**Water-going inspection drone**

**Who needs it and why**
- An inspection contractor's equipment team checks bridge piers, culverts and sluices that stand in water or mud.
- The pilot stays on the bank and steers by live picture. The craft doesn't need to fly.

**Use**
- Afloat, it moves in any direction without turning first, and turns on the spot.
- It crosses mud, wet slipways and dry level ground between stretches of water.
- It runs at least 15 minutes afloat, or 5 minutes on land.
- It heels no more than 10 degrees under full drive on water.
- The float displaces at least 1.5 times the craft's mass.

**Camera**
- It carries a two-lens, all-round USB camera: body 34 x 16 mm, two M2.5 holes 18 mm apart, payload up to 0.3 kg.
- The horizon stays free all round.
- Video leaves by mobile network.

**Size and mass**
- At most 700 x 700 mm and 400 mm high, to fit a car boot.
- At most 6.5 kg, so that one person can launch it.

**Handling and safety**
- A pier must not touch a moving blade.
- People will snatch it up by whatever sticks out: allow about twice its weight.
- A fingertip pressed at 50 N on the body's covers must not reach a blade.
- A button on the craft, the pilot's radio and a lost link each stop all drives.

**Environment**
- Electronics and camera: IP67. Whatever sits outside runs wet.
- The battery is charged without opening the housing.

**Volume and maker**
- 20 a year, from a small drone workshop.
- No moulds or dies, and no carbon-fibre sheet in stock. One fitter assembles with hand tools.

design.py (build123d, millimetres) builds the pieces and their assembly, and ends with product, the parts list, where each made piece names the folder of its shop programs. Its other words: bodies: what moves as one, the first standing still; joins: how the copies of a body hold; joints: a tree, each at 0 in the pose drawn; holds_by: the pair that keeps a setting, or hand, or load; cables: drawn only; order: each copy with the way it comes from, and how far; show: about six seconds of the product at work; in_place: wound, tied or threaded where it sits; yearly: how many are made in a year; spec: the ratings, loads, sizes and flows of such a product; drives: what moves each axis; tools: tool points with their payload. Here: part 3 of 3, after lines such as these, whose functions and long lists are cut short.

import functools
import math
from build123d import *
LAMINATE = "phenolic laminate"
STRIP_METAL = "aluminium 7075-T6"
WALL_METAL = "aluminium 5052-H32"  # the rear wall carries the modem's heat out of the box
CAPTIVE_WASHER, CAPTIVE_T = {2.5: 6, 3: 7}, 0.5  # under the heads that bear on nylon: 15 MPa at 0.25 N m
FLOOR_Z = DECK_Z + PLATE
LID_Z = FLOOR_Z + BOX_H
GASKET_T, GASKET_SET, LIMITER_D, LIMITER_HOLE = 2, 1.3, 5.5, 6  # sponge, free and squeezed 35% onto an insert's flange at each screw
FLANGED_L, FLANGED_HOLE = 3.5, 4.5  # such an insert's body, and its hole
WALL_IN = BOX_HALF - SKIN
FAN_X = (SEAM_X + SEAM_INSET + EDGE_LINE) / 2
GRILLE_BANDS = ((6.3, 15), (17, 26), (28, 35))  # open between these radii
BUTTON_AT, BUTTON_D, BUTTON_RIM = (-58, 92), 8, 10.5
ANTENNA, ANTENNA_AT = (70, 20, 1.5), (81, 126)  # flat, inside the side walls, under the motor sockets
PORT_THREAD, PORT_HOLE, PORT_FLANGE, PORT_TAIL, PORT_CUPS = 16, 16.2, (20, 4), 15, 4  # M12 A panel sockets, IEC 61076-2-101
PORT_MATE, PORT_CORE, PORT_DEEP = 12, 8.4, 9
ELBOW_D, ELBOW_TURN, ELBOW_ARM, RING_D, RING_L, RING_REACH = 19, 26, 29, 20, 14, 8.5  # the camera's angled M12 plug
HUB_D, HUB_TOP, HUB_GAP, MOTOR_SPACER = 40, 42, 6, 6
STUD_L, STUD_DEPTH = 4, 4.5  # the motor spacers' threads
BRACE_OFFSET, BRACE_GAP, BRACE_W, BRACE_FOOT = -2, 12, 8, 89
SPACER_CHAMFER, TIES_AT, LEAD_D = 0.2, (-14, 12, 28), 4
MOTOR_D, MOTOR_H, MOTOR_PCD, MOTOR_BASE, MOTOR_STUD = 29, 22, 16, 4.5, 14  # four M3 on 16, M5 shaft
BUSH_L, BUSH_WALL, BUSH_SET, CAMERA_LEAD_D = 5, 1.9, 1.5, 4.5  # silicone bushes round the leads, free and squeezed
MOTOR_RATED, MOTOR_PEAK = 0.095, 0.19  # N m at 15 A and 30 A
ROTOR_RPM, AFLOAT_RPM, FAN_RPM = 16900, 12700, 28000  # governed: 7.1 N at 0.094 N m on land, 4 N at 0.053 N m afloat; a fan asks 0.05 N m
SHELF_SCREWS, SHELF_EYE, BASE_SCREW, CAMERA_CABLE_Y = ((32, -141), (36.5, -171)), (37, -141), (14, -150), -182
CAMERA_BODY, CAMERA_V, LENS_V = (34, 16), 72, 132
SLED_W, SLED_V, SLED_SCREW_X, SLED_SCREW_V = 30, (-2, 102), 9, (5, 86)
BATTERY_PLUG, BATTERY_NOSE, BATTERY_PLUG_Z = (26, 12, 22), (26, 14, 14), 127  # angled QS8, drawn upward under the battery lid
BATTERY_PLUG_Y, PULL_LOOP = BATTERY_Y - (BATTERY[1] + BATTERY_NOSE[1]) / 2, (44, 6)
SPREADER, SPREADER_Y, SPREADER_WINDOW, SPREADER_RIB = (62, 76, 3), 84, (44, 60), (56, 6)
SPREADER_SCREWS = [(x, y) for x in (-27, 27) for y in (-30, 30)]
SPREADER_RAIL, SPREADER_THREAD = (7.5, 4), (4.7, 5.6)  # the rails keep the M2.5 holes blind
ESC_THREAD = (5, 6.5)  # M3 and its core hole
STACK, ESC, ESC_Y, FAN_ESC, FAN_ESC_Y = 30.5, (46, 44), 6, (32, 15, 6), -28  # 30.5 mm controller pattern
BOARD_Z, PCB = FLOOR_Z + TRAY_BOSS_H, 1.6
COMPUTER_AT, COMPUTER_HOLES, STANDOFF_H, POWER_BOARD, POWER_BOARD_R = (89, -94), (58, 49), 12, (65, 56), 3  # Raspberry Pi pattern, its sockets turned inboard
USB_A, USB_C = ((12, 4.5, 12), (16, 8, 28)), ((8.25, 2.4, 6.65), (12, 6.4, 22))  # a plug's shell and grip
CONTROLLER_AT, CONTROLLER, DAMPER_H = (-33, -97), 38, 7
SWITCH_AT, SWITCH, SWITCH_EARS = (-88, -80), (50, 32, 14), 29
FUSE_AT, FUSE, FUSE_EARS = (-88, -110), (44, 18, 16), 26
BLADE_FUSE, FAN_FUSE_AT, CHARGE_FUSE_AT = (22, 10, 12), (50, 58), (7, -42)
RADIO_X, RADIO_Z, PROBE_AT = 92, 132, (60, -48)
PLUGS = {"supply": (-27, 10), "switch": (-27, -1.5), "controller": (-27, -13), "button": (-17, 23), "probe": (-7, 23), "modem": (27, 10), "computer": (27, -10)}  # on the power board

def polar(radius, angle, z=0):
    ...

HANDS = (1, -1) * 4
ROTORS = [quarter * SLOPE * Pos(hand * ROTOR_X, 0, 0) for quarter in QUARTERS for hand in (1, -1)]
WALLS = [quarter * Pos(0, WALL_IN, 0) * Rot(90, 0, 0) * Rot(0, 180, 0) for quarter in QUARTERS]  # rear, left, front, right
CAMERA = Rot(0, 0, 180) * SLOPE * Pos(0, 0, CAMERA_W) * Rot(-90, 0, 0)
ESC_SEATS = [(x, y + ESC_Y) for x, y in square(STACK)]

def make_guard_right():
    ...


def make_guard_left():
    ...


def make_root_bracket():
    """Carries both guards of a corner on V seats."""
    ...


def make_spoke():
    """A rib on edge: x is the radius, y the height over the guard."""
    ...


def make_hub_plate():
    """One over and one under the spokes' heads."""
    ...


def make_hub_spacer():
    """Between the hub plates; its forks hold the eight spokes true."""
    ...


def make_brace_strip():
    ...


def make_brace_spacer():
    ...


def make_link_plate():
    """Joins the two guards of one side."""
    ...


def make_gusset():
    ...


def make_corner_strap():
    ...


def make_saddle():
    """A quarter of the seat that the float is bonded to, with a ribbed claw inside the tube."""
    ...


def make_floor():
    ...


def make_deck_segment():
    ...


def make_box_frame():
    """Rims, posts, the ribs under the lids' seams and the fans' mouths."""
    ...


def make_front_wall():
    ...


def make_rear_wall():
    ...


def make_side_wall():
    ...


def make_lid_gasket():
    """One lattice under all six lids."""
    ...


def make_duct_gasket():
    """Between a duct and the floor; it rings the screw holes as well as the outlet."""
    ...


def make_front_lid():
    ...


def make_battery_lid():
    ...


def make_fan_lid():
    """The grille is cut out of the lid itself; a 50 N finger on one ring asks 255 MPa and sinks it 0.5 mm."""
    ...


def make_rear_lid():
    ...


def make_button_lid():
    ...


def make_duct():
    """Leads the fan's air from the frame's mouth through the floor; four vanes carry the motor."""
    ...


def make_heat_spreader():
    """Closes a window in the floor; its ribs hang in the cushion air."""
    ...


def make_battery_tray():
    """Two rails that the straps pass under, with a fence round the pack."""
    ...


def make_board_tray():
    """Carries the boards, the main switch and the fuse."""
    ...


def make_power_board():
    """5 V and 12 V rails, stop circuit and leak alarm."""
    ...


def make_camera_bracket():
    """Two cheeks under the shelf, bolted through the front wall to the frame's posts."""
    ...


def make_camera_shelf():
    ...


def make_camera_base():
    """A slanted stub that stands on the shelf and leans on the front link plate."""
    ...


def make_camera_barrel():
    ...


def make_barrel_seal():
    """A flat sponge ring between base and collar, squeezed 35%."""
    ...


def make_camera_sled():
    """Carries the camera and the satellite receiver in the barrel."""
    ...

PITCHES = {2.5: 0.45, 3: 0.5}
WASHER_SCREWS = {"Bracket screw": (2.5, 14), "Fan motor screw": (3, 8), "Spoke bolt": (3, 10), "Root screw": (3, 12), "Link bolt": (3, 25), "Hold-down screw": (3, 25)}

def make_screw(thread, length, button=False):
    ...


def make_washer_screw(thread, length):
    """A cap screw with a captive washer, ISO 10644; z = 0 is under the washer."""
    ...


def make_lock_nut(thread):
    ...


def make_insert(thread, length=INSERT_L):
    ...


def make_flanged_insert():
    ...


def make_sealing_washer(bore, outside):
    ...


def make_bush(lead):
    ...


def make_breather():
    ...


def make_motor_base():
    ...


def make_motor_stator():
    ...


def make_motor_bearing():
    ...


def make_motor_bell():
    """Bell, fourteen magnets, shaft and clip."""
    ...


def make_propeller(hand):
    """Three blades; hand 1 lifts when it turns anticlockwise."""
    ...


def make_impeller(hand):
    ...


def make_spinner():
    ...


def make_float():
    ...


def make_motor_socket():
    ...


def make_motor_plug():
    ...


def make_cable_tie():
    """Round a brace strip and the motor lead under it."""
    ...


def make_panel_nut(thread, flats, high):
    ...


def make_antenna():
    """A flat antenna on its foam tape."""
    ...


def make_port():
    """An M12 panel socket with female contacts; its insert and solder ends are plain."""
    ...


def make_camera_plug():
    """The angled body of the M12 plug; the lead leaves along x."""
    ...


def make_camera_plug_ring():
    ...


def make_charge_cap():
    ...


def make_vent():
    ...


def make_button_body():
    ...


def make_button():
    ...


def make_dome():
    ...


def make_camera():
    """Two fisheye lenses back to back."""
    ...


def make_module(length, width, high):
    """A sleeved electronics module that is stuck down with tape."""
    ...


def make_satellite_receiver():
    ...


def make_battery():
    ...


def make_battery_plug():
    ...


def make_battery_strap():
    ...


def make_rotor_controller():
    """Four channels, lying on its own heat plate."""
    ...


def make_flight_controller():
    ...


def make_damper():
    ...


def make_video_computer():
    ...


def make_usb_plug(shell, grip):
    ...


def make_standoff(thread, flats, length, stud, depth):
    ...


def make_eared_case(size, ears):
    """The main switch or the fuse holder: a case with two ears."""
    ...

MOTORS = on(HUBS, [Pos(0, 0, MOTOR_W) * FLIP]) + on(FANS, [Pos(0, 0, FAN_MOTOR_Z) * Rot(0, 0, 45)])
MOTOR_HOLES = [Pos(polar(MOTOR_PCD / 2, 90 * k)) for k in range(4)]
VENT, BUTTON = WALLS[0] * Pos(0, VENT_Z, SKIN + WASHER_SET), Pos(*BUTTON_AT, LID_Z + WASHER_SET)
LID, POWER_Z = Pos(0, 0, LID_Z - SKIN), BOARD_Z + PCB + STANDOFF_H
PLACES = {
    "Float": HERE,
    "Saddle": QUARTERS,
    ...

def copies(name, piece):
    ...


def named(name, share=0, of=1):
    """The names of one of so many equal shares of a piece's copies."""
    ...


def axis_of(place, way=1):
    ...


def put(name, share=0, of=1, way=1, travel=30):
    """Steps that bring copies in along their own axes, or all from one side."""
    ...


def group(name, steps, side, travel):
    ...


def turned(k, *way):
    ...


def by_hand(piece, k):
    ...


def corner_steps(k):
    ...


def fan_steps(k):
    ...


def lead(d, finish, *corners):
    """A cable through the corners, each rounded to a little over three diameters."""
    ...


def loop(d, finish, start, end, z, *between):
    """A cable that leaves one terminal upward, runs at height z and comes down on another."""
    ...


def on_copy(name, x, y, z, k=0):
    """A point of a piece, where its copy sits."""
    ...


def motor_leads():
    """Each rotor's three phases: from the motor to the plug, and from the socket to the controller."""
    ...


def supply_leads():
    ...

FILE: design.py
def signal_leads():
    def plug(name):
        return COMPUTER_AT[0] + PLUGS[name][0], COMPUTER_AT[1] + PLUGS[name][1], POWER_Z + PCB

    def socket(x, y):
        return CONTROLLER_AT[0] + x, CONTROLLER_AT[1] + y, BOARD_Z + DAMPER_H + PCB + 4

    def from_radio(d, x, face, *onward):
        return lead(d, grey, (x, face, 126), (x, 116, 126), *onward)

    grey, pad, switch, edge = "grey rubber", FLOOR_Z + SPREADER[2] + 4, BOARD_Z + SWITCH[2], CONTROLLER / 2 - 2.5
    barrel, fan, front = Plane(CAMERA).from_local_coords, SPREADER_Y + FAN_ESC_Y, SPREADER_Y + ESC_Y - ESC[1] / 2 + 3
    modem, controller, camera = (on_copy("USB plug", 0, 0, USB_A[1][2], k) for k in range(3))
    inlet, elbow, cups = on_copy("Inlet plug", 0, 0, USB_C[1][2]), on_copy("Camera plug", ELBOW_ARM, 0, ELBOW_TURN), on_copy("Camera socket", 0, 0, -PORT_TAIL - PORT_CUPS)
    cables = []
    for side, x, z in ((1, 7, 130), (-1, -2, 130)):  # throttles
        cables += [loop(2, grey, socket(x, edge), (side * FAN_X, front, pad + 3), z, (side * 37, -48), (side * 37, front + 4)),
                   loop(1.5, grey, socket(x + 2.5 * side, edge), (side * (FAN_X - 6), fan + 4, pad + 2), z - 3, (side * 42, -48), (side * 42, fan + 2))]
    cables += [lead(1.8, "black rubber", (side * (WALL_IN - ANTENNA[2]), 112, 133), (side * 100, 112, 133), (side * 100, WALL_IN - high, 133)) for side, high in ((1, 10), (-1, 8))]  # antennas
    return cables + [
        loop(2.5, "red rubber", (-67, -88, switch), plug("supply"), 134),
        loop(2, grey, (-67, -93, switch), plug("switch"), 131),
        loop(2, grey, socket(5, -edge), plug("controller"), 128),
        lead(2, grey, (CONTROLLER_AT[0] + CONTROLLER / 2, controller.Y, socket(0, 0)[2] - 2), (-8, controller.Y, socket(0, 0)[2] - 2), (0, controller.Y, controller.Z), controller),
        lead(2.5, "red rubber", plug("computer"), (*plug("computer")[:2], 135), (inlet.X, -94, 135), (inlet.X, inlet.Y + 9, 135), (inlet.X, inlet.Y + 9, inlet.Z), inlet),
        loop(2, grey, (*PROBE_AT, FLOOR_Z + 3), plug("probe"), 130),
        lead(2, grey, (*BUTTON_AT, LID_Z - 23), (*BUTTON_AT, 134), (-98, BUTTON_AT[1], 134), (-98, 107, 134), (-31, 107, 134),  # slack to lift the lid
             (-31, -36, 134), (-20, -48, 136), (40, -52, 136), (*plug("button")[:2], 138), plug("button")),
        lead(2, grey, (-6, BATTERY_PLUG_Y - BATTERY_PLUG[1] / 2, 133), (-6, -56, 133), (*socket(2.5, edge)[:2], 133), socket(2.5, edge)),
        from_radio(2, -104, WALL_IN - 8, (-32, 116, 126), (-32, -50, 123), (*socket(-8, edge)[:2], 126), socket(-8, edge)),
        from_radio(2.5, 104, WALL_IN - 10, (32, 116, 126), (32, -44, 123), (-2, -56, 121), (-2, modem.Y, modem.Z), modem),
        lead(2.5, "red rubber", (110, WALL_IN - 10, 141), (110, 110, 141), (39, 110, 143), (39, -50, 143), (*plug("modem")[:2], 143), plug("modem")),
        lead(3, "black rubber", cups, (cups.X, camera.Y, cups.Z), camera),
        lead(2, grey, cups + Vector(-2, 0, 2.5), (cups.X - 2, -108, cups.Z + 2.5), (cups.X - 2, -108, 137), (*socket(-5, -edge)[:2], 137), socket(-5, -edge)),
        lead(CAMERA_LEAD_D, "black rubber", barrel((0, -5, CAMERA_V)), (0, CAMERA_CABLE_Y, 202.5), (0, CAMERA_CABLE_Y, 149), (-22, -153, 149), (-70, -152, 149), (-70, elbow.Y + 2, elbow.Z), elbow),
        lead(2, grey, barrel((4, 5, 51)), barrel((4, 5, 58)), barrel((4, -4, 68)), barrel((4, -5, CAMERA_V))),
    ]


def tapped(d, pitch, start, end, male=False):
    return {"male": male, "d": d, "pitch": pitch, "from": list(start), "to": list(end)}


def made(name, material, finish, **more):
    return {name: {"folder": name.lower().replace(" ", "_"), "material": material, "finish": finish, **more}}


def bought(what, material, finish, grams, *threads, **more):
    return {"bought": what, "material": material, "finish": finish, "grams": grams, **({"threads": list(threads)} if threads else {}), **more}


if __name__ == "__main__":
    assembly = Compound(children=[
        *copies("Float", make_float()),  # Float
        *copies("Saddle", make_saddle()),  # Saddle
        *copies("Saddle insert", make_insert(2.5)),  # Saddle insert
        *copies("Hold-down insert", make_insert(3)),  # Hold-down insert
        *copies("Floor", make_floor()),  # Floor
        *copies("Deck segment", make_deck_segment()),  # Deck segment
        *copies("Deck screw", make_screw(2.5, 6, button=True)),  # Deck screw
        *copies("Claw screw", make_screw(2.5, 6)),  # Claw screw
        *copies("Box frame", make_box_frame()),  # Box frame
        *copies("Frame insert", make_insert(2.5)),  # Frame insert
        *copies("Lid insert", make_flanged_insert()),  # Lid insert
        *copies("Frame screw", make_screw(2.5, 6, button=True)),  # Frame screw
        *copies("Rear wall", make_rear_wall()),  # Rear wall
        *copies("Front wall", make_front_wall()),  # Front wall
        *copies("Side wall", make_side_wall()),  # Side wall
        *copies("Wall screw", make_screw(2.5, 6, button=True)),  # Wall screw
        *copies("Motor socket", make_motor_socket()),  # Motor socket
        *copies("Motor plug", make_motor_plug()),  # Motor plug
        *copies("Antenna", make_antenna()),  # Antenna
        *copies("Camera socket", make_port()),  # Camera socket
        *copies("Charge socket", make_port()),  # Charge socket
        *copies("Socket seal", make_sealing_washer(PORT_THREAD, PORT_FLANGE[0])),  # Socket seal
        *copies("Socket nut", make_panel_nut(PORT_THREAD, 19, 3)),  # Socket nut
        *copies("Camera plug", make_camera_plug()),  # Camera plug
        *copies("Camera plug ring", make_camera_plug_ring()),  # Camera plug ring
        *copies("Charge cap", make_charge_cap()),  # Charge cap
        *copies("Vent", make_vent()),  # Vent
        *copies("Lock ring", make_panel_nut(12, 18, 5)),  # Lock ring
        *copies("Panel seal", make_sealing_washer(12, 14.6)),  # Panel seal
        *copies("Lid gasket", make_lid_gasket()),  # Lid gasket
        *copies("Front lid", make_front_lid()),  # Front lid
        *copies("Battery lid", make_battery_lid()),  # Battery lid
        *copies("Fan lid", make_fan_lid()),  # Fan lid
        *copies("Rear lid", make_rear_lid()),  # Rear lid
        *copies("Button lid", make_button_lid()),  # Button lid
        *copies("Lid screw", make_screw(2.5, 6)),  # Lid screw
        *copies("Fan lid screw", make_screw(2.5, 6, button=True)),  # Fan lid screw
        *copies("Button body", make_button_body()),  # Button body
        *copies("Button", make_button()),  # Button
        *copies("Button seal", make_sealing_washer(BUTTON_D, BUTTON_RIM)),  # Button seal
        *copies("Button nut", make_panel_nut(BUTTON_D, 10, 3)),  # Button nut
        *copies("Duct", make_duct()),  # Duct
        *copies("Duct insert", make_flanged_insert()),  # Duct insert
        *copies("Duct gasket", make_duct_gasket()),  # Duct gasket
        *copies("Duct bush", make_bush(LEAD_D)),  # Duct bush
        *copies("Duct screw", make_screw(2.5, 6, button=True)),  # Duct screw
        *copies("Fan motor screw", make_washer_screw(*WASHER_SCREWS["Fan motor screw"])),  # Fan motor screw
        *copies("Impeller right", make_impeller(1)),  # Impeller right
        *copies("Impeller left", make_impeller(-1)),  # Impeller left
        *copies("Spinner", make_spinner()),  # Spinner
        *copies("Heat spreader", make_heat_spreader()),  # Heat spreader
        *copies("Spreader screw", make_screw(2.5, 6, button=True)),  # Spreader screw
        *copies("Rotor controller", make_rotor_controller()),  # Rotor controller
        *copies("Controller screw", make_screw(3, 8)),  # Controller screw
        *copies("Fan controller", make_module(*FAN_ESC)),  # Fan controller
        *copies("Fan fuse", make_module(*BLADE_FUSE)),  # Fan fuse
        *copies("Charge fuse", make_module(*BLADE_FUSE)),  # Charge fuse
        *copies("Battery tray", make_battery_tray()),  # Battery tray
        *copies("Battery tray insert", make_insert(2.5)),  # Battery tray insert
        *copies("Tray screw", make_screw(2.5, 6, button=True)),  # Tray screw
        *copies("Battery", make_battery()),  # Battery
        *copies("Battery strap", make_battery_strap()),  # Battery strap
        *copies("Battery plug", make_battery_plug()),  # Battery plug
        *copies("Board tray", make_board_tray()),  # Board tray
        *copies("Board tray insert", make_insert(2.5)),  # Board tray insert
        *copies("Damper insert", make_insert(3)),  # Damper insert
        *copies("Damper", make_damper()),  # Damper
        *copies("Flight controller", make_flight_controller()),  # Flight controller
        *copies("Damper screw", make_screw(3, 5)),  # Damper screw
        *copies("Video computer", make_video_computer()),  # Video computer
        *copies("USB plug", make_usb_plug(*USB_A)),  # USB plug
        *copies("Inlet plug", make_usb_plug(*USB_C)),  # Inlet plug

        *copies("Standoff", make_standoff(2.5, 5, STANDOFF_H, 6, 5)),  # Standoff
        *copies("Power board", make_power_board()),  # Power board
        *copies("Board screw", make_screw(2.5, 6)),  # Board screw
        *copies("Main switch", make_eared_case(SWITCH, SWITCH_EARS)),  # Main switch
        *copies("Fuse holder", make_eared_case(FUSE, FUSE_EARS)),  # Fuse holder
        *copies("Command receiver", make_module(36, 22, 8)),  # Command receiver
        *copies("Modem", make_module(52, 30, 10)),  # Modem
        *copies("Leak probe", make_module(20, 10, 3)),  # Leak probe
        *copies("Camera bracket", make_camera_bracket()),  # Camera bracket
        *copies("Bracket insert", make_insert(2.5)),  # Bracket insert
        *copies("Bracket screw", make_washer_screw(*WASHER_SCREWS["Bracket screw"])),  # Bracket screw
        *copies("Camera shelf", make_camera_shelf()),  # Camera shelf
        *copies("Shelf screw", make_screw(2.5, 8)),  # Shelf screw
        *copies("Camera base", make_camera_base()),  # Camera base
        *copies("Base insert", make_insert(2.5)),  # Base insert
        *copies("Collar insert", make_insert(2)),  # Collar insert
        *copies("Camera bush", make_bush(CAMERA_LEAD_D)),  # Camera bush
        *copies("Barrel breather", make_breather()),  # Barrel breather
        *copies("Base screw", make_screw(2.5, 8)),  # Base screw
        *copies("Pad screw", make_screw(2.5, 6)),  # Pad screw
        *copies("Camera sled", make_camera_sled()),  # Camera sled
        *copies("Sled screw", make_screw(2.5, 8)),  # Sled screw
        *copies("Camera", make_camera()),  # Camera
        *copies("Satellite receiver", make_satellite_receiver()),  # Satellite receiver
        *copies("Barrel seal", make_barrel_seal()),  # Barrel seal
        *copies("Camera barrel", make_camera_barrel()),  # Camera barrel
        *copies("Collar screw", make_screw(2, 12)),  # Collar screw
        *copies("Dome", make_dome()),  # Dome
        *copies("Root bracket", make_root_bracket()),  # Root bracket
        *copies("Hold-down screw", make_washer_screw(*WASHER_SCREWS["Hold-down screw"])),  # Hold-down screw
        *copies("Guard right", make_guard_right()),  # Guard right
        *copies("Guard left", make_guard_left()),  # Guard left
        *copies("Guard insert", make_insert(2.5)),  # Guard insert
        *copies("Root insert", make_insert(3, 6)),  # Root insert
        *copies("Root screw", make_washer_screw(*WASHER_SCREWS["Root screw"])),  # Root screw
        *copies("Gusset", make_gusset()),  # Gusset
        *copies("Corner strap", make_corner_strap()),  # Corner strap
        *copies("Gusset screw", make_screw(2.5, 6)),  # Gusset screw
        *copies("Strap screw", make_screw(2.5, 5, button=True)),  # Strap screw
        *copies("Link plate", make_link_plate()),  # Link plate
        *copies("Link bolt", make_washer_screw(*WASHER_SCREWS["Link bolt"])),  # Link bolt
        *copies("Link nut", make_lock_nut(3)),  # Link nut
        *copies("Brace strip", make_brace_strip()),  # Brace strip
        *copies("Brace spacer", make_brace_spacer()),  # Brace spacer
        *copies("Brace screw", make_screw(3, 6, button=True)),  # Brace screw
        *copies("Brace bolt", make_screw(3, 22)),  # Brace bolt
        *copies("Brace nut", make_lock_nut(3)),  # Brace nut
        *copies("Cable tie", make_cable_tie()),  # Cable tie
        *copies("Spoke", make_spoke()),  # Spoke
        *copies("Spoke bolt", make_washer_screw(*WASHER_SCREWS["Spoke bolt"])),  # Spoke bolt
        *copies("Spoke nut", make_lock_nut(3)),  # Spoke nut
        *copies("Hub plate", make_hub_plate()),  # Hub plate
        *copies("Motor spacer", make_standoff(3, 5.5, MOTOR_SPACER, STUD_L, STUD_DEPTH)),  # Motor spacer
        *copies("Hub spacer", make_hub_spacer()),  # Hub spacer
        *copies("Motor screw", make_screw(3, 14)),  # Motor screw
        *copies("Motor base", make_motor_base()),  # Motor base
        *copies("Motor stator", make_motor_stator()),  # Motor stator
        *copies("Motor bearing", make_motor_bearing()),  # Motor bearing
        *copies("Motor bell", make_motor_bell()),  # Motor bell
        *copies("Propeller right", make_propeller(1)),  # Propeller right
        *copies("Propeller left", make_propeller(-1)),  # Propeller left
        *copies("Propeller nut", make_lock_nut(5)),  # Propeller nut
    ])

CARBON, GLOSS, NYLON = "#3a3c44 plastic", "#6b7086 plastic", "#2b2d33 plastic"
MOTOR = "brushless outrunner motor 2308, 1500 KV, 25.2 V, 30 A peak, shaft 5, stainless bearings, varnished windings"
PUSH_BUTTON = "sealed metal push button 8 mm, latching, flush, 1 A, IP67"
CAMERA_PLUG = "circular cable plug M12 A, 8 pins, angled, 30 V, 2 A"
SPINNING = [f"rotor {k + 1}" for k in range(8)] + ["right fan", "left fan"]
SPIN = (*HANDS, 1, -1)
PLATES = ("Floor", "Deck segment", "Front wall", "Side wall", "Front lid", "Battery lid", "Rear lid", "Button lid", "Camera shelf", "Camera sled", "Spoke", "Hub plate", "Link plate", "Gusset")
PRINTS = ("Saddle", "Box frame", "Duct", "Battery tray", "Board tray", "Camera bracket", "Camera base", "Camera barrel", "Root bracket", "Guard right", "Guard left", "Hub spacer")
STANDARD = {  # A4 stainless, bright or blackened; thread locker where there is no lock nut, but the lids' screws go in dry: the gasket keeps them tight
    ("INSERT M2.5x4", "brass"): ("Saddle insert", "Frame insert", "Battery tray insert", "Board tray insert", "Bracket insert", "Base insert", "Guard insert"),
    ("INSERT M3x4", "brass"): ("Hold-down insert", "Damper insert"),
    ("INSERT M3x6", "brass"): ("Root insert",),
    ("INSERT M2x4", "brass"): ("Collar insert",),
    ("ISO4762 M2x12", "black"): ("Collar screw",),
    ("ISO4762 M2.5x6", "black"): ("Lid screw", "Claw screw", "Gusset screw", "Pad screw", "Board screw"),
    ("ISO4762 M2.5x8", "black"): ("Shelf screw", "Base screw", "Sled screw"),
    ("ISO7380 M2.5x6", "black"): ("Fan lid screw", "Wall screw"),
    ("ISO7380 M2.5x5", "black"): ("Strap screw",),
    ("ISO7380 M2.5x6", "bright"): ("Deck screw", "Frame screw", "Duct screw", "Tray screw", "Spreader screw"),
    ("ISO4762 M3x5", "bright"): ("Damper screw",),
    ("ISO7380 M3x6", "bright"): ("Brace screw",),
    ("ISO4762 M3x8", "bright"): ("Controller screw",),
    ("ISO4762 M3x14", "bright"): ("Motor screw",),
    ("ISO4762 M3x22", "bright"): ("Brace bolt",),
    ("ISO10511 M3", "bright"): ("Spoke nut", "Brace nut", "Link nut"),
    ("ISO7040 M5", "bright"): ("Propeller nut",),
}
LOOKS = {"brass": {}, "bright": {"material": "stainless steel 316", "finish": "stainless steel"}, "black": {"material": "stainless steel 316", "finish": "blackened steel"}}
INSERT_HOSTS = {"Saddle insert": named("Saddle"), "Hold-down insert": named("Saddle"), "Frame insert": ["Box frame-1"], "Lid insert": ["Box frame-1"], "Duct insert": named("Duct"), "Battery tray insert": ["Battery tray-1"],
                "Board tray insert": ["Board tray-1"], "Damper insert": ["Board tray-1"], "Bracket insert": ["Camera bracket-1"], "Base insert": ["Camera base-1"], "Collar insert": ["Camera base-1"],
                "Guard insert": [by_hand("Guard", k) for k in range(8)], "Root insert": [by_hand("Guard", k) for k in range(8)]}
TAPED = {"Command receiver-1": "Rear wall-1", "Antenna-1": "Side wall-1", "Antenna-2": "Side wall-2", "Leak probe-1": "Floor-1", "Satellite receiver-1": "Camera sled-1",
         "Fan fuse-1": "Floor-1", "Fan fuse-2": "Floor-1", "Charge fuse-1": "Floor-1", "Barrel breather-1": "Camera base-1"}
ABOVE = [0, 0, 1]

FRAME_STEPS = [
    {"put": ["Box frame-1"]}, *put("Frame insert"), *put("Lid insert"),
    *group("front wall", [{"put": ["Front wall-1"]}, *put("Socket seal"), *put("Camera socket"), *put("Charge socket"), *put("Socket nut", way=-1)], [0, -1, 0], 60),
    *group("camera bracket", [{"put": ["Camera bracket-1"]}, *put("Bracket insert")], [0, -1, 0], 30), *put("Bracket screw"),
]
BOX_STEPS = [
    {"put": ["Floor-1"]}, *put("Heat spreader"), *put("Spreader screw"), *put("Rotor controller"), *put("Controller screw"), *put("Fan controller"), *put("Fan fuse"), *put("Charge fuse"), *put("Leak probe"),
    *group("battery tray", [{"put": ["Battery tray-1"]}, *put("Battery tray insert"), {"put": named("Battery strap"), "in_place": "opened"}], ABOVE, 30),
    *group("board tray", [{"put": ["Board tray-1"]}, *put("Board tray insert"), *put("Damper insert"), *put("Damper"), *put("Flight controller"), *put("Damper screw"), *put("Video computer"), *put("Standoff"),
                          *put("Power board"), *put("Main switch"), *put("Fuse holder"), *put("Board screw"), *put("Inlet plug", travel=8)], ABOVE, 30),
    *put("Tray screw"), *[step for k in range(2) for step in group(f"fan {k + 1}", fan_steps(k), ABOVE, 80)], *put("Duct screw"),
    *group("frame", FRAME_STEPS, ABOVE, 80), *put("Frame screw"),
    *group("rear wall", [{"put": ["Rear wall-1"]}, *put("Panel seal"), *put("Vent"), *put("Lock ring", way=-1),
                         *put("Command receiver"), *put("Modem")], [0, 1, 0], 60),
    *[step for k in range(2) for step in group(f"side wall {k + 1}", [{"put": [f"Side wall-{k + 1}"]}, *put("Motor socket", k, 2, -1), *put("Antenna", k, 2, -1)], axis_of(WALLS[2 * k + 1]), 60)],
    *put("Wall screw"), *[{"put": [plug], "path": [[-14, 0, 0], [0, 0, 70]]} for plug in ("USB plug-2", "USB plug-1", "USB plug-3")],
]
CAMERA_STEPS = [
    {"put": ["Camera base-1"]}, *put("Base insert"), *put("Collar insert"), *put("Camera shelf", way=-1), *put("Base screw"), *put("Camera bush"), *put("Barrel breather"), *put("Barrel seal"),
    *group("sled", [{"put": ["Camera sled-1"]}, *put("Camera", way=axis_of(PLACES["Camera sled"][0])), *put("Sled screw", 1, 2), *put("Satellite receiver")], axis_of(CAMERA), 40), *put("Sled screw", 0, 2),
    *group("barrel", [{"put": ["Camera barrel-1"]}, *put("Dome")], axis_of(CAMERA), 170), *put("Collar screw"),
]

# Electrics
# 22.2 V, 92 A with all ten drives at their governed speeds (1,630 W at the shafts), 230 A for tenths of a second: the battery, through its 110 A plug, the 100 A fuse and the main switch
#   to each rotor controller (4 x 45 A), all in 8 AWG. From there a 15 A fuse and 16 AWG leads feed the fan controller (8 A) beside it.
#   Three 20 AWG silicone phases, 15 A and 30 A peak, reach each motor; the rotors' pass MR30 plugs.
#   Under way afloat the fans are off and it draws 13 A: 22 minutes to 80% discharge, with 2 W of heat in the pack; on the cushion 36 A, 8 minutes.
#   A whole run at 92 A warms it 23 K; from 50 C the flight controller halves the speeds.
# 25.2 V, 4 A: the charger, through the capped socket in the front wall, the 5 A fuse and two of the battery plug's auxiliary pins to the pack's balancing board. No lid comes off for it.
# 22.2 V, 1 A: from the main switch's fused auxiliary output, which is always live, to the power board.
# 5 V, 2.5 A: from the power board to the video computer's USB-C inlet (and on to the camera and satellite receiver) and to the flight controller (and on to the command receiver).
# 12 V, 0.5 A: from the power board to the modem.
# No lead fits another's socket on the power board: supply JST XA 2, computer XH 2, modem XH 3, main switch PH 2, flight controller PH 4, button ZH 2, leak probe ZH 3.
# Throttles: one bundle from the flight controller to each rotor controller, and one lead to each fan controller.
# USB: camera, modem and flight controller each plug into the video computer. The camera head's eight-core lead ends in an M12 plug: four cores are the camera's USB and the 5 V,
#   and four carry the satellite receiver's serial line and the compass's I2C from the socket to the flight controller. Its bare end passes the bush before its small plugs are crimped on.
# Stop: the button enables both converters; with it out the craft draws 40 uA. The main switch closes only while 5 V is up and the flight controller holds RUN high,
#   so button, radio and a lost link each cut all ten drives. The battery's plug is the hard disconnect.
# Sensors: the leak probe reaches the power board; the pack's thermistor and the controllers' current signals reach the flight controller. The motors have no brakes or encoders.
product = {
    "name": "Water-going inspection drone with eight canted rotors",
    "yearly": 20,
    "pieces": {
        **{key: entry for name in PLATES for key, entry in made(name, LAMINATE, GLOSS if name.endswith("lid") else CARBON).items()},
        **{key: entry for name in PRINTS for key, entry in made(name, "PA12", NYLON).items()},
        **made("Brace strip", STRIP_METAL, CARBON.replace("plastic", "paint")),
        **made("Corner strap", STRIP_METAL, CARBON.replace("plastic", "paint")),
        **made("Fan lid", STRIP_METAL, GLOSS.replace("plastic", "paint")),
        **made("Rear wall", WALL_METAL, CARBON.replace("plastic", "paint")),
        **made("Lid gasket", "foam", "grey rubber"),  # closed-cell silicone sponge
        **made("Duct gasket", "foam", "grey rubber"),
        **made("Barrel seal", "foam", "grey rubber"),
        **made("Brace spacer", "aluminium 6061-T6", "aluminium", threads=[tapped(3, 0.5, (0, 0, 0), (0, 0, BRACE_GAP))]),
        **made("Heat spreader", "aluminium 6061-T6", "aluminium", threads=[tapped(2.5, 0.45, (x, y, 0), (x, y, SPREADER_THREAD[0])) for x, y in SPREADER_SCREWS] + [tapped(3, 0.5, (x, y, SPREADER[2]), (x, y, SPREADER[2] - ESC_THREAD[0])) for x, y in ESC_SEATS]),
        **made("Power board", "FR4", "green plastic"),
        **{name: {"bought": what, **LOOKS[look]} for (what, look), names in STANDARD.items() for name in names},
        **{name: {"bought": f"socket cap screw M{d} x {length} with captive washer, ISO 10644", **LOOKS["black" if name == "Hold-down screw" else "bright"],
                  "threads": [tapped(d, PITCHES[d], (0, 0, 0), (0, 0, CAPTIVE_T - length), True)]} for name, (d, length) in WASHER_SCREWS.items()},
        **{name: bought("flanged heat-set insert M2.5, knurled, flange 5.5 x 1.3", "brass", "brass", 0.35, tapped(2.5, 0.45, (0, 0, 0), (0, 0, -GASKET_SET - FLANGED_L))) for name in ("Lid insert", "Duct insert")},
        "Duct bush": bought("silicone wire seal for three 1.8 mm wires, 7.8 x 5", "silicone", "red rubber", 0.2),
        "Camera bush": bought("silicone wire seal for a 4.5 mm lead, 8.3 x 5", "silicone", "red rubber", 0.2),
        "Barrel breather": bought("self-adhesive membrane patch 7 mm on a polyester backing, IP68", "PET", "grey plastic", 0.02),
        "Float": bought("butyl inner tube 4.00-12 with valve, softly inflated", "rubber", "#3a3b3e rubber", 490),
        "Motor base": bought(MOTOR, "aluminium 7075", "black anodised", 5, *[tapped(3, 0.5, hole.position, hole.position + Vector(0, 0, MOTOR_BASE)) for hole in MOTOR_HOLES]),
        "Motor stator": bought(MOTOR, "copper on silicon steel", "copper", 18),
        "Motor bearing": bought(MOTOR, "stainless steel 420", "stainless steel", 0.9),
        "Motor bell": bought(MOTOR, "aluminium and steel", "#3c3d42 paint", 17, tapped(5, 0.8, (0, 0, MOTOR_H), (0, 0, MOTOR_H + MOTOR_STUD), True)),
        "Motor spacer": bought("male-female hexagon standoff M3 x 6 + 4, 5.5 across flats, aluminium", "aluminium", "aluminium", 0.42,
                               tapped(3, 0.5, (0, 0, 0), (0, 0, -STUD_L), True), tapped(3, 0.5, (0, 0, MOTOR_SPACER), (0, 0, MOTOR_SPACER - STUD_DEPTH))),
        "Propeller right": bought("propeller 6 x 4, three blades, anticlockwise, bore 5", "PC", "#202227 plastic", 5.5),
        "Propeller left": bought("propeller 6 x 4, three blades, clockwise, bore 5", "PC", "#202227 plastic", 5.5),
        "Impeller right": bought("ducted fan impeller 64 mm, 11 blades, anticlockwise, bore 5", "PA6-GF30", "black plastic", 9),
        "Impeller left": bought("ducted fan impeller 64 mm, 11 blades, clockwise, bore 5", "PA6-GF30", "black plastic", 9),
        "Spinner": bought("low spinner lock nut M5, 13 high, with nylon insert, aluminium", "aluminium", "aluminium", 3, tapped(5, 0.8, (0, 0, 0), (0, 0, 9.5))),
        "Motor socket": bought("MR30 socket, three poles, 15 A, 30 A peak", "PA6", "#d9a441 plastic", 1.6),
        "Motor plug": bought("MR30 cable plug with sheath, three poles, 15 A, 30 A peak", "PA6", "grey plastic", 1.2),
        "Cable tie": bought("cable tie 2.5 x 100, nylon, 80 N", "PA6", "black plastic", 0.3, flexible=True),
        "Antenna": bought("flat adhesive antenna 70 x 20 on foam tape, 700 to 2700 MHz, with lead", "PET", "black plastic", 2),
        "Panel seal": bought("silicone sealing washer 12 x 14.6 x 1", "silicone", "black rubber", 0.06),
        **{name: bought(f"circular connector M12 A, {what}", "brass, nickel plated", "nickel", 21, tapped(PORT_THREAD, 1.5, (0, 0, 0), (0, 0, -PORT_TAIL), True),
                        tapped(PORT_MATE, 1, (0, 0, PORT_FLANGE[1]), (0, 0, PORT_FLANGE[1] - PORT_DEEP)))
           for name, what in (("Camera socket", "8 pins, panel, front mount, 30 V, 2 A"), ("Charge socket", "4 pins, panel, front mount, 250 V, 4 A"))},
        "Socket seal": bought("silicone sealing washer 16 x 20 x 1", "silicone", "black rubber", 0.13),
        "Socket nut": bought("thin nickelled nut M16 x 1.5, 19 across flats", "brass", "nickel", 2.8, tapped(PORT_THREAD, 1.5, (0, 0, 0), (0, 0, -3))),
        "Camera plug": bought(CAMERA_PLUG, "PA6", "black plastic", 9.4),
        "Camera plug ring": bought(CAMERA_PLUG, "brass, nickel plated", "nickel", 13.5, tapped(PORT_MATE, 1, (0, 0, 0), (0, 0, RING_REACH), True)),
        "Charge cap": bought("screw cap M12 x 1 for a panel socket, IP67", "PA6", "black plastic", 1.7, tapped(PORT_MATE, 1, (0, 0, 0), (0, 0, RING_REACH), True)),
        "Vent": bought("membrane vent M12 x 1.5, IP68", "PA6", "black plastic", 2.5, tapped(12, 1.5, (0, 0, 0), (0, 0, -8), True)),
        "Lock ring": bought("gland locknut M12 x 1.5, nylon", "PA6", "black plastic", 1, tapped(12, 1.5, (0, 0, 0), (0, 0, -5))),
        "Button body": bought(PUSH_BUTTON, "stainless steel 304", "stainless steel", 3, tapped(BUTTON_D, 0.75, (0, 0, 0), (0, 0, -12), True)),
        "Button": bought(PUSH_BUTTON, "stainless steel 304", "stainless steel", 0.5),
        "Button nut": bought("thin nickelled nut M8 x 0.75 for the push button", "brass", "nickel", 0.8, tapped(BUTTON_D, 0.75, (0, 0, 0), (0, 0, -3))),
        "Button seal": bought("silicone sealing washer 8 x 10.5 x 1", "silicone", "grey rubber", 0.04),
        "Dome": bought("clear optical dome 52 mm with a straight skirt of 25 mm", "acrylic", "clear", 19),
        "Camera": bought("360 degree camera module, two fisheye lenses, USB, 5 V 3 W", "aluminium", "black plastic", 60,
                         *[tapped(2.5, 0.45, (x, CAMERA_BODY[1] / 2, SLED_SCREW_V[1]), (x, CAMERA_BODY[1] / 2 - 5, SLED_SCREW_V[1])) for x in (-SLED_SCREW_X, SLED_SCREW_X)]),
        "Satellite receiver": bought("satellite receiver with compass, 5 V 0.2 W", "FR4", "#b9a27a plastic", 10),
        "Battery": bought("lithium polymer battery pack 6S 22.2 V 6 Ah 60C, hard case, with protection and balancing board, thermistor and lifting loop", "ABS", "#2a4a8a plastic", 820),
        "Battery plug": bought("angled QS8 anti-spark plug with four 5 A auxiliary pins, 110 A, 300 A peak", "PA6", "black plastic", 20),
        "Battery strap": bought("hook-and-loop battery strap 20 x 300", "fabric", "red fabric", 5, flexible=True),
        "Rotor controller": bought("four-channel brushless speed controller 4 x 45 A, 25.2 V, with speed governor and current limit, coated", "FR4", "#1d1f24 plastic", 28),
        "Fan controller": bought("brushless speed controller 40 A, 25.2 V, coated", "FR4", "#1d1f24 plastic", 8),
        "Flight controller": bought("flight controller with inertial sensors, 12 outputs, 5 V 1 W", "FR4", "#20354f plastic", 10),
        "Damper": bought("rubber anti-vibration standoff M3 x 7, male-female", "rubber NR and brass", "red rubber", 1, tapped(3, 0.5, (0, 0, 0), (0, 0, -4), True), tapped(3, 0.5, (0, 0, DAMPER_H), (0, 0, DAMPER_H - 4.2))),
        "Video computer": bought("single-board video computer 85 x 56 with heat sink, 5 V 5 W", "FR4", "green plastic", 52),
        "USB plug": bought("USB plug, USB-A, moulded, 2 A", "PVC", "black plastic", 5),
        "Inlet plug": bought("USB plug, USB-C, moulded, 3 A", "PVC", "black plastic", 2.5),
        "Standoff": bought("male-female hexagon standoff M2.5 x 12 + 6, 5 across flats, brass", "brass", "brass", 2.24, tapped(2.5, 0.45, (0, 0, 0), (0, 0, -6), True), tapped(2.5, 0.45, (0, 0, STANDOFF_H), (0, 0, STANDOFF_H - 5))),
        "Main switch": bought("solid-state main switch 30 V 200 A, 400 A peak, with pre-charge, current sensor, enable input and a 3 A fused auxiliary output", "aluminium", "black anodised", 50),
        "Fuse holder": bought("MIDI fuse 100 A 32 V in its holder", "PA6", "black plastic", 30),
        "Fan fuse": bought("mini blade fuse 15 A 32 V in an in-line holder", "PA6", "black plastic", 4),
        "Charge fuse": bought("mini blade fuse 5 A 32 V in an in-line holder", "PA6", "black plastic", 4),
        "Command receiver": bought("radio command receiver 2.4 GHz, 5 V 0.5 W", "ABS", "grey plastic", 8),
        "Modem": bought("LTE modem module, 12 V 4 W", "aluminium", "aluminium", 24),
        "Leak probe": bought("leak probe, two contacts, self-adhesive", "FR4", "blue plastic", 1),
    },
    "bodies": {
        "frame": ["Floor-1"],
        **{SPINNING[k]: [f"Motor bell-{k + 1}", by_hand("Propeller", k), f"Propeller nut-{k + 1}"] for k in range(8)},
        "right fan": ["Motor bell-9", "Impeller right-1", "Spinner-1"],
        "left fan": ["Motor bell-10", "Impeller left-1", "Spinner-2"],
        "button": ["Button-1"],
    },
    "joins": [
        *[[copy, host, "press"] for name, hosts in INSERT_HOSTS.items() for k, host in enumerate(hosts) for copy in named(name, k, len(hosts))],  # knurled and set in hot
        *[["Float-1", saddle, "glue"] for saddle in named("Saddle")],  # rubber cement on a band 30 wide, which also seals the cushion; sealant stops the four gaps
        *[[bush, host, "press"] for bush, host in zip(named("Duct bush") + named("Camera bush"), named("Duct") + named("Camera base"))],  # squeezed 21% between the hole and the lead
        ["Button nut-1", "Button lid-1", "glue"],  # sealant locks it
        *[[wall, "Box frame-1", "glue"] for wall in ("Front wall-1", "Rear wall-1", "Side wall-1", "Side wall-2", "Floor-1", "Duct-1", "Duct-2")],  # elastic sealant
        *[[spreader, "Floor-1", "glue"] for spreader in named("Heat spreader")],
        *[[copy, f"Side wall-{k + 1}", "glue"] for k in range(2) for copy in named("Motor socket", k, 2)],
        *[[plug, socket, "press"] for plug, socket in zip(named("Motor plug"), named("Motor socket"))],  # held by its sprung contacts and pulled by hand
        *[[controller, spreader, "glue"] for controller, spreader in zip(named("Fan controller"), named("Heat spreader"))],  # thermal tape
        *[[copy, f"Brace strip-{2 * corner + 2}", "tie"] for k, corner in enumerate((0, 2, 1, 3)) for copy in named("Cable tie", k, 4)],
        *[[strap, held, "tie"] for strap in named("Battery strap") for held in ("Battery-1", "Battery tray-1")],  # closed by hook and loop
        *[[bedded, host, "glue"] for bedded, host in (("Battery tray-1", "Floor-1"), ("Board tray-1", "Floor-1"), ("Camera bracket-1", "Front wall-1"))],  # sealant round the screws
        *[[plug, "Video computer-1", "press"] for plug in named("USB plug") + named("Inlet plug")],  # held by their sockets' springs
        ["Battery plug-1", "Battery-1", "press"],  # held by its sprung contacts and pulled by hand
        ["Modem-1", "Rear wall-1", "glue"],  # thermal tape
        *[[module, host, "glue"] for module, host in TAPED.items()],  # foam tape that peels off
        ["Dome-1", "Camera barrel-1", "glue"],
    ],
    "joints": [
        *[{"name": name, "type": "hinge", "on": "frame", "moves": name, "at": list(motor.position), "axis": axis_of(motor, -1 if k < 8 else 1)} for k, (name, motor) in enumerate(zip(SPINNING, MOTORS))],
        {"name": "arming button", "type": "slide", "on": "frame", "moves": "button", "at": list(BUTTON.position), "axis": [0, 0, -1], "range": [0, 1.5], "holds_by": ["Button-1", "Button body-1"]},
    ],
    # 6.4 mN m an ampere, direct. The controllers govern the speeds and hold each motor to 15 A, and 30 A while it speeds up.
    # Only the land mode, with the cushion up, frees ROTOR_RPM. In either mode the flight controller takes thrust off past 10 degrees of heel.
    "drives": [{"joint": name, "by": [f"Motor stator-{k + 1}", f"Motor bell-{k + 1}"], "rated": MOTOR_RATED, "peak": MOTOR_PEAK, "speed": 6 * (ROTOR_RPM if k < 8 else FAN_RPM), "brake": False} for k, name in enumerate(SPINNING)],
    "tools": [{"on": "Camera-1", "at": list((CAMERA * Pos(0, 0, LENS_V)).position), "payload_kg": 0.3}],
    "cables": motor_leads() + supply_leads() + signal_leads(),
    "order": [
        {"put": ["Float-1"]},  # a float is changed from below: its air is let out, and it is peeled off the seats
        *[step for k in range(4) for step in ({"group": f"saddle {k + 1}", "steps": [{"put": [f"Saddle-{k + 1}"]}, *put("Saddle insert", k, 4), *put("Hold-down insert", k, 4)]},
                                              {"put": [f"@saddle {k + 1}"], "path": [turned(k, 0, -20, 16), [0, 0, 80]]})],
        *put("Deck segment"), *put("Deck screw"), *group("box", BOX_STEPS, ABOVE, 40), *put("Claw screw"),
        *put("Lid gasket"),
        *[step for k in range(4) for step in group(f"corner {k + 1}", corner_steps(k), turned(k, *polar(1, 45)), 200)], *put("Hold-down screw"),
        *put("Link plate"), *put("Link bolt"), *put("Link nut"),
        *group("camera", CAMERA_STEPS, ABOVE, 120), *put("Shelf screw"), *put("Pad screw"),
        {"put": ["Camera plug-1", "Camera plug ring-1"], "path": [[0, -12, 0], [20, -6, -7], [0, -160, 0]]}, *put("Charge cap"),
        *put("Motor plug", travel=7), {"put": named("Cable tie"), "in_place": "tied"},
        # the corner lids slide in under the braces; the battery goes in last, between its open straps, and comes out under its own lid alone
        {"put": ["Front lid-1"], "path": [[0, 0, 10], [0, 25, 0], [0, 0, 100]]}, *put("Fan lid"), {"put": ["Rear lid-1"], "path": [[0, 0, 10], [-25, -25, 0], [0, 0, 100]]},
        {"group": "button lid", "steps": [{"put": ["Button lid-1"]}, *put("Button seal"), {"put": ["Button body-1", "Button-1"], "from": ABOVE, "travel": 30}, *put("Button nut", way=-1)]},
        {"put": ["@button lid"], "path": [[0, 0, 30], [25, -25, 0], [0, 0, 100]]},
        *put("Battery", travel=70), *put("Battery plug", travel=60), *put("Battery lid"), *put("Lid screw"), *put("Fan lid screw"),
    ],
    "show": [
        {"move": {"arming button": 1.5}, "seconds": 0.4},
        *[{"move": {name: 360 * spin * turns for name, spin, turns in zip(SPINNING, SPIN, row)}, "seconds": seconds, "steady": True} for seconds, row in (
            (1, (1, 1, 1, 1, 1, 1, 1, 1, 3, 3)), (1.6, (5, 5, 3, 3, 2, 2, 3, 3, 8, 8)), (1.6, (7, 7, 7, 7, 4, 4, 4, 4, 13, 13)), (1.6, (11, 8, 11, 8, 8, 5, 8, 5, 18, 18)))],
    ],
    "spec": {
        "grams": 5800,
        "size": [604, 615, 326],
        "volts": 22.2,
        "afloat": {"rotor_rpm": AFLOAT_RPM, "rotor_newtons": 4},  # the thrust limit on water
        "ip": 67,  # box and camera; the motors and their plugs run wet
        "loads": [{"on": f"Motor base-{k + 1}", "newtons": 14, "way": axis_of(ROTORS[k])} for k in range(2)]  # a right and a left rotor at full throttle, should a governor fail
        + [{"on": "Fan lid-1", "newtons": 50, "way": [0, 0, -1], "at": [FAN_X + GRILLE_BANDS[0][1] + 1, 0, LID_Z]}]  # a finger on the grille
        + [{"on": handle, "newtons": 110, "way": ABOVE} for handle in ("Brace spacer-2", "Camera barrel-1", "Guard right-1")],  # snatched up at twice its weight
    },
}
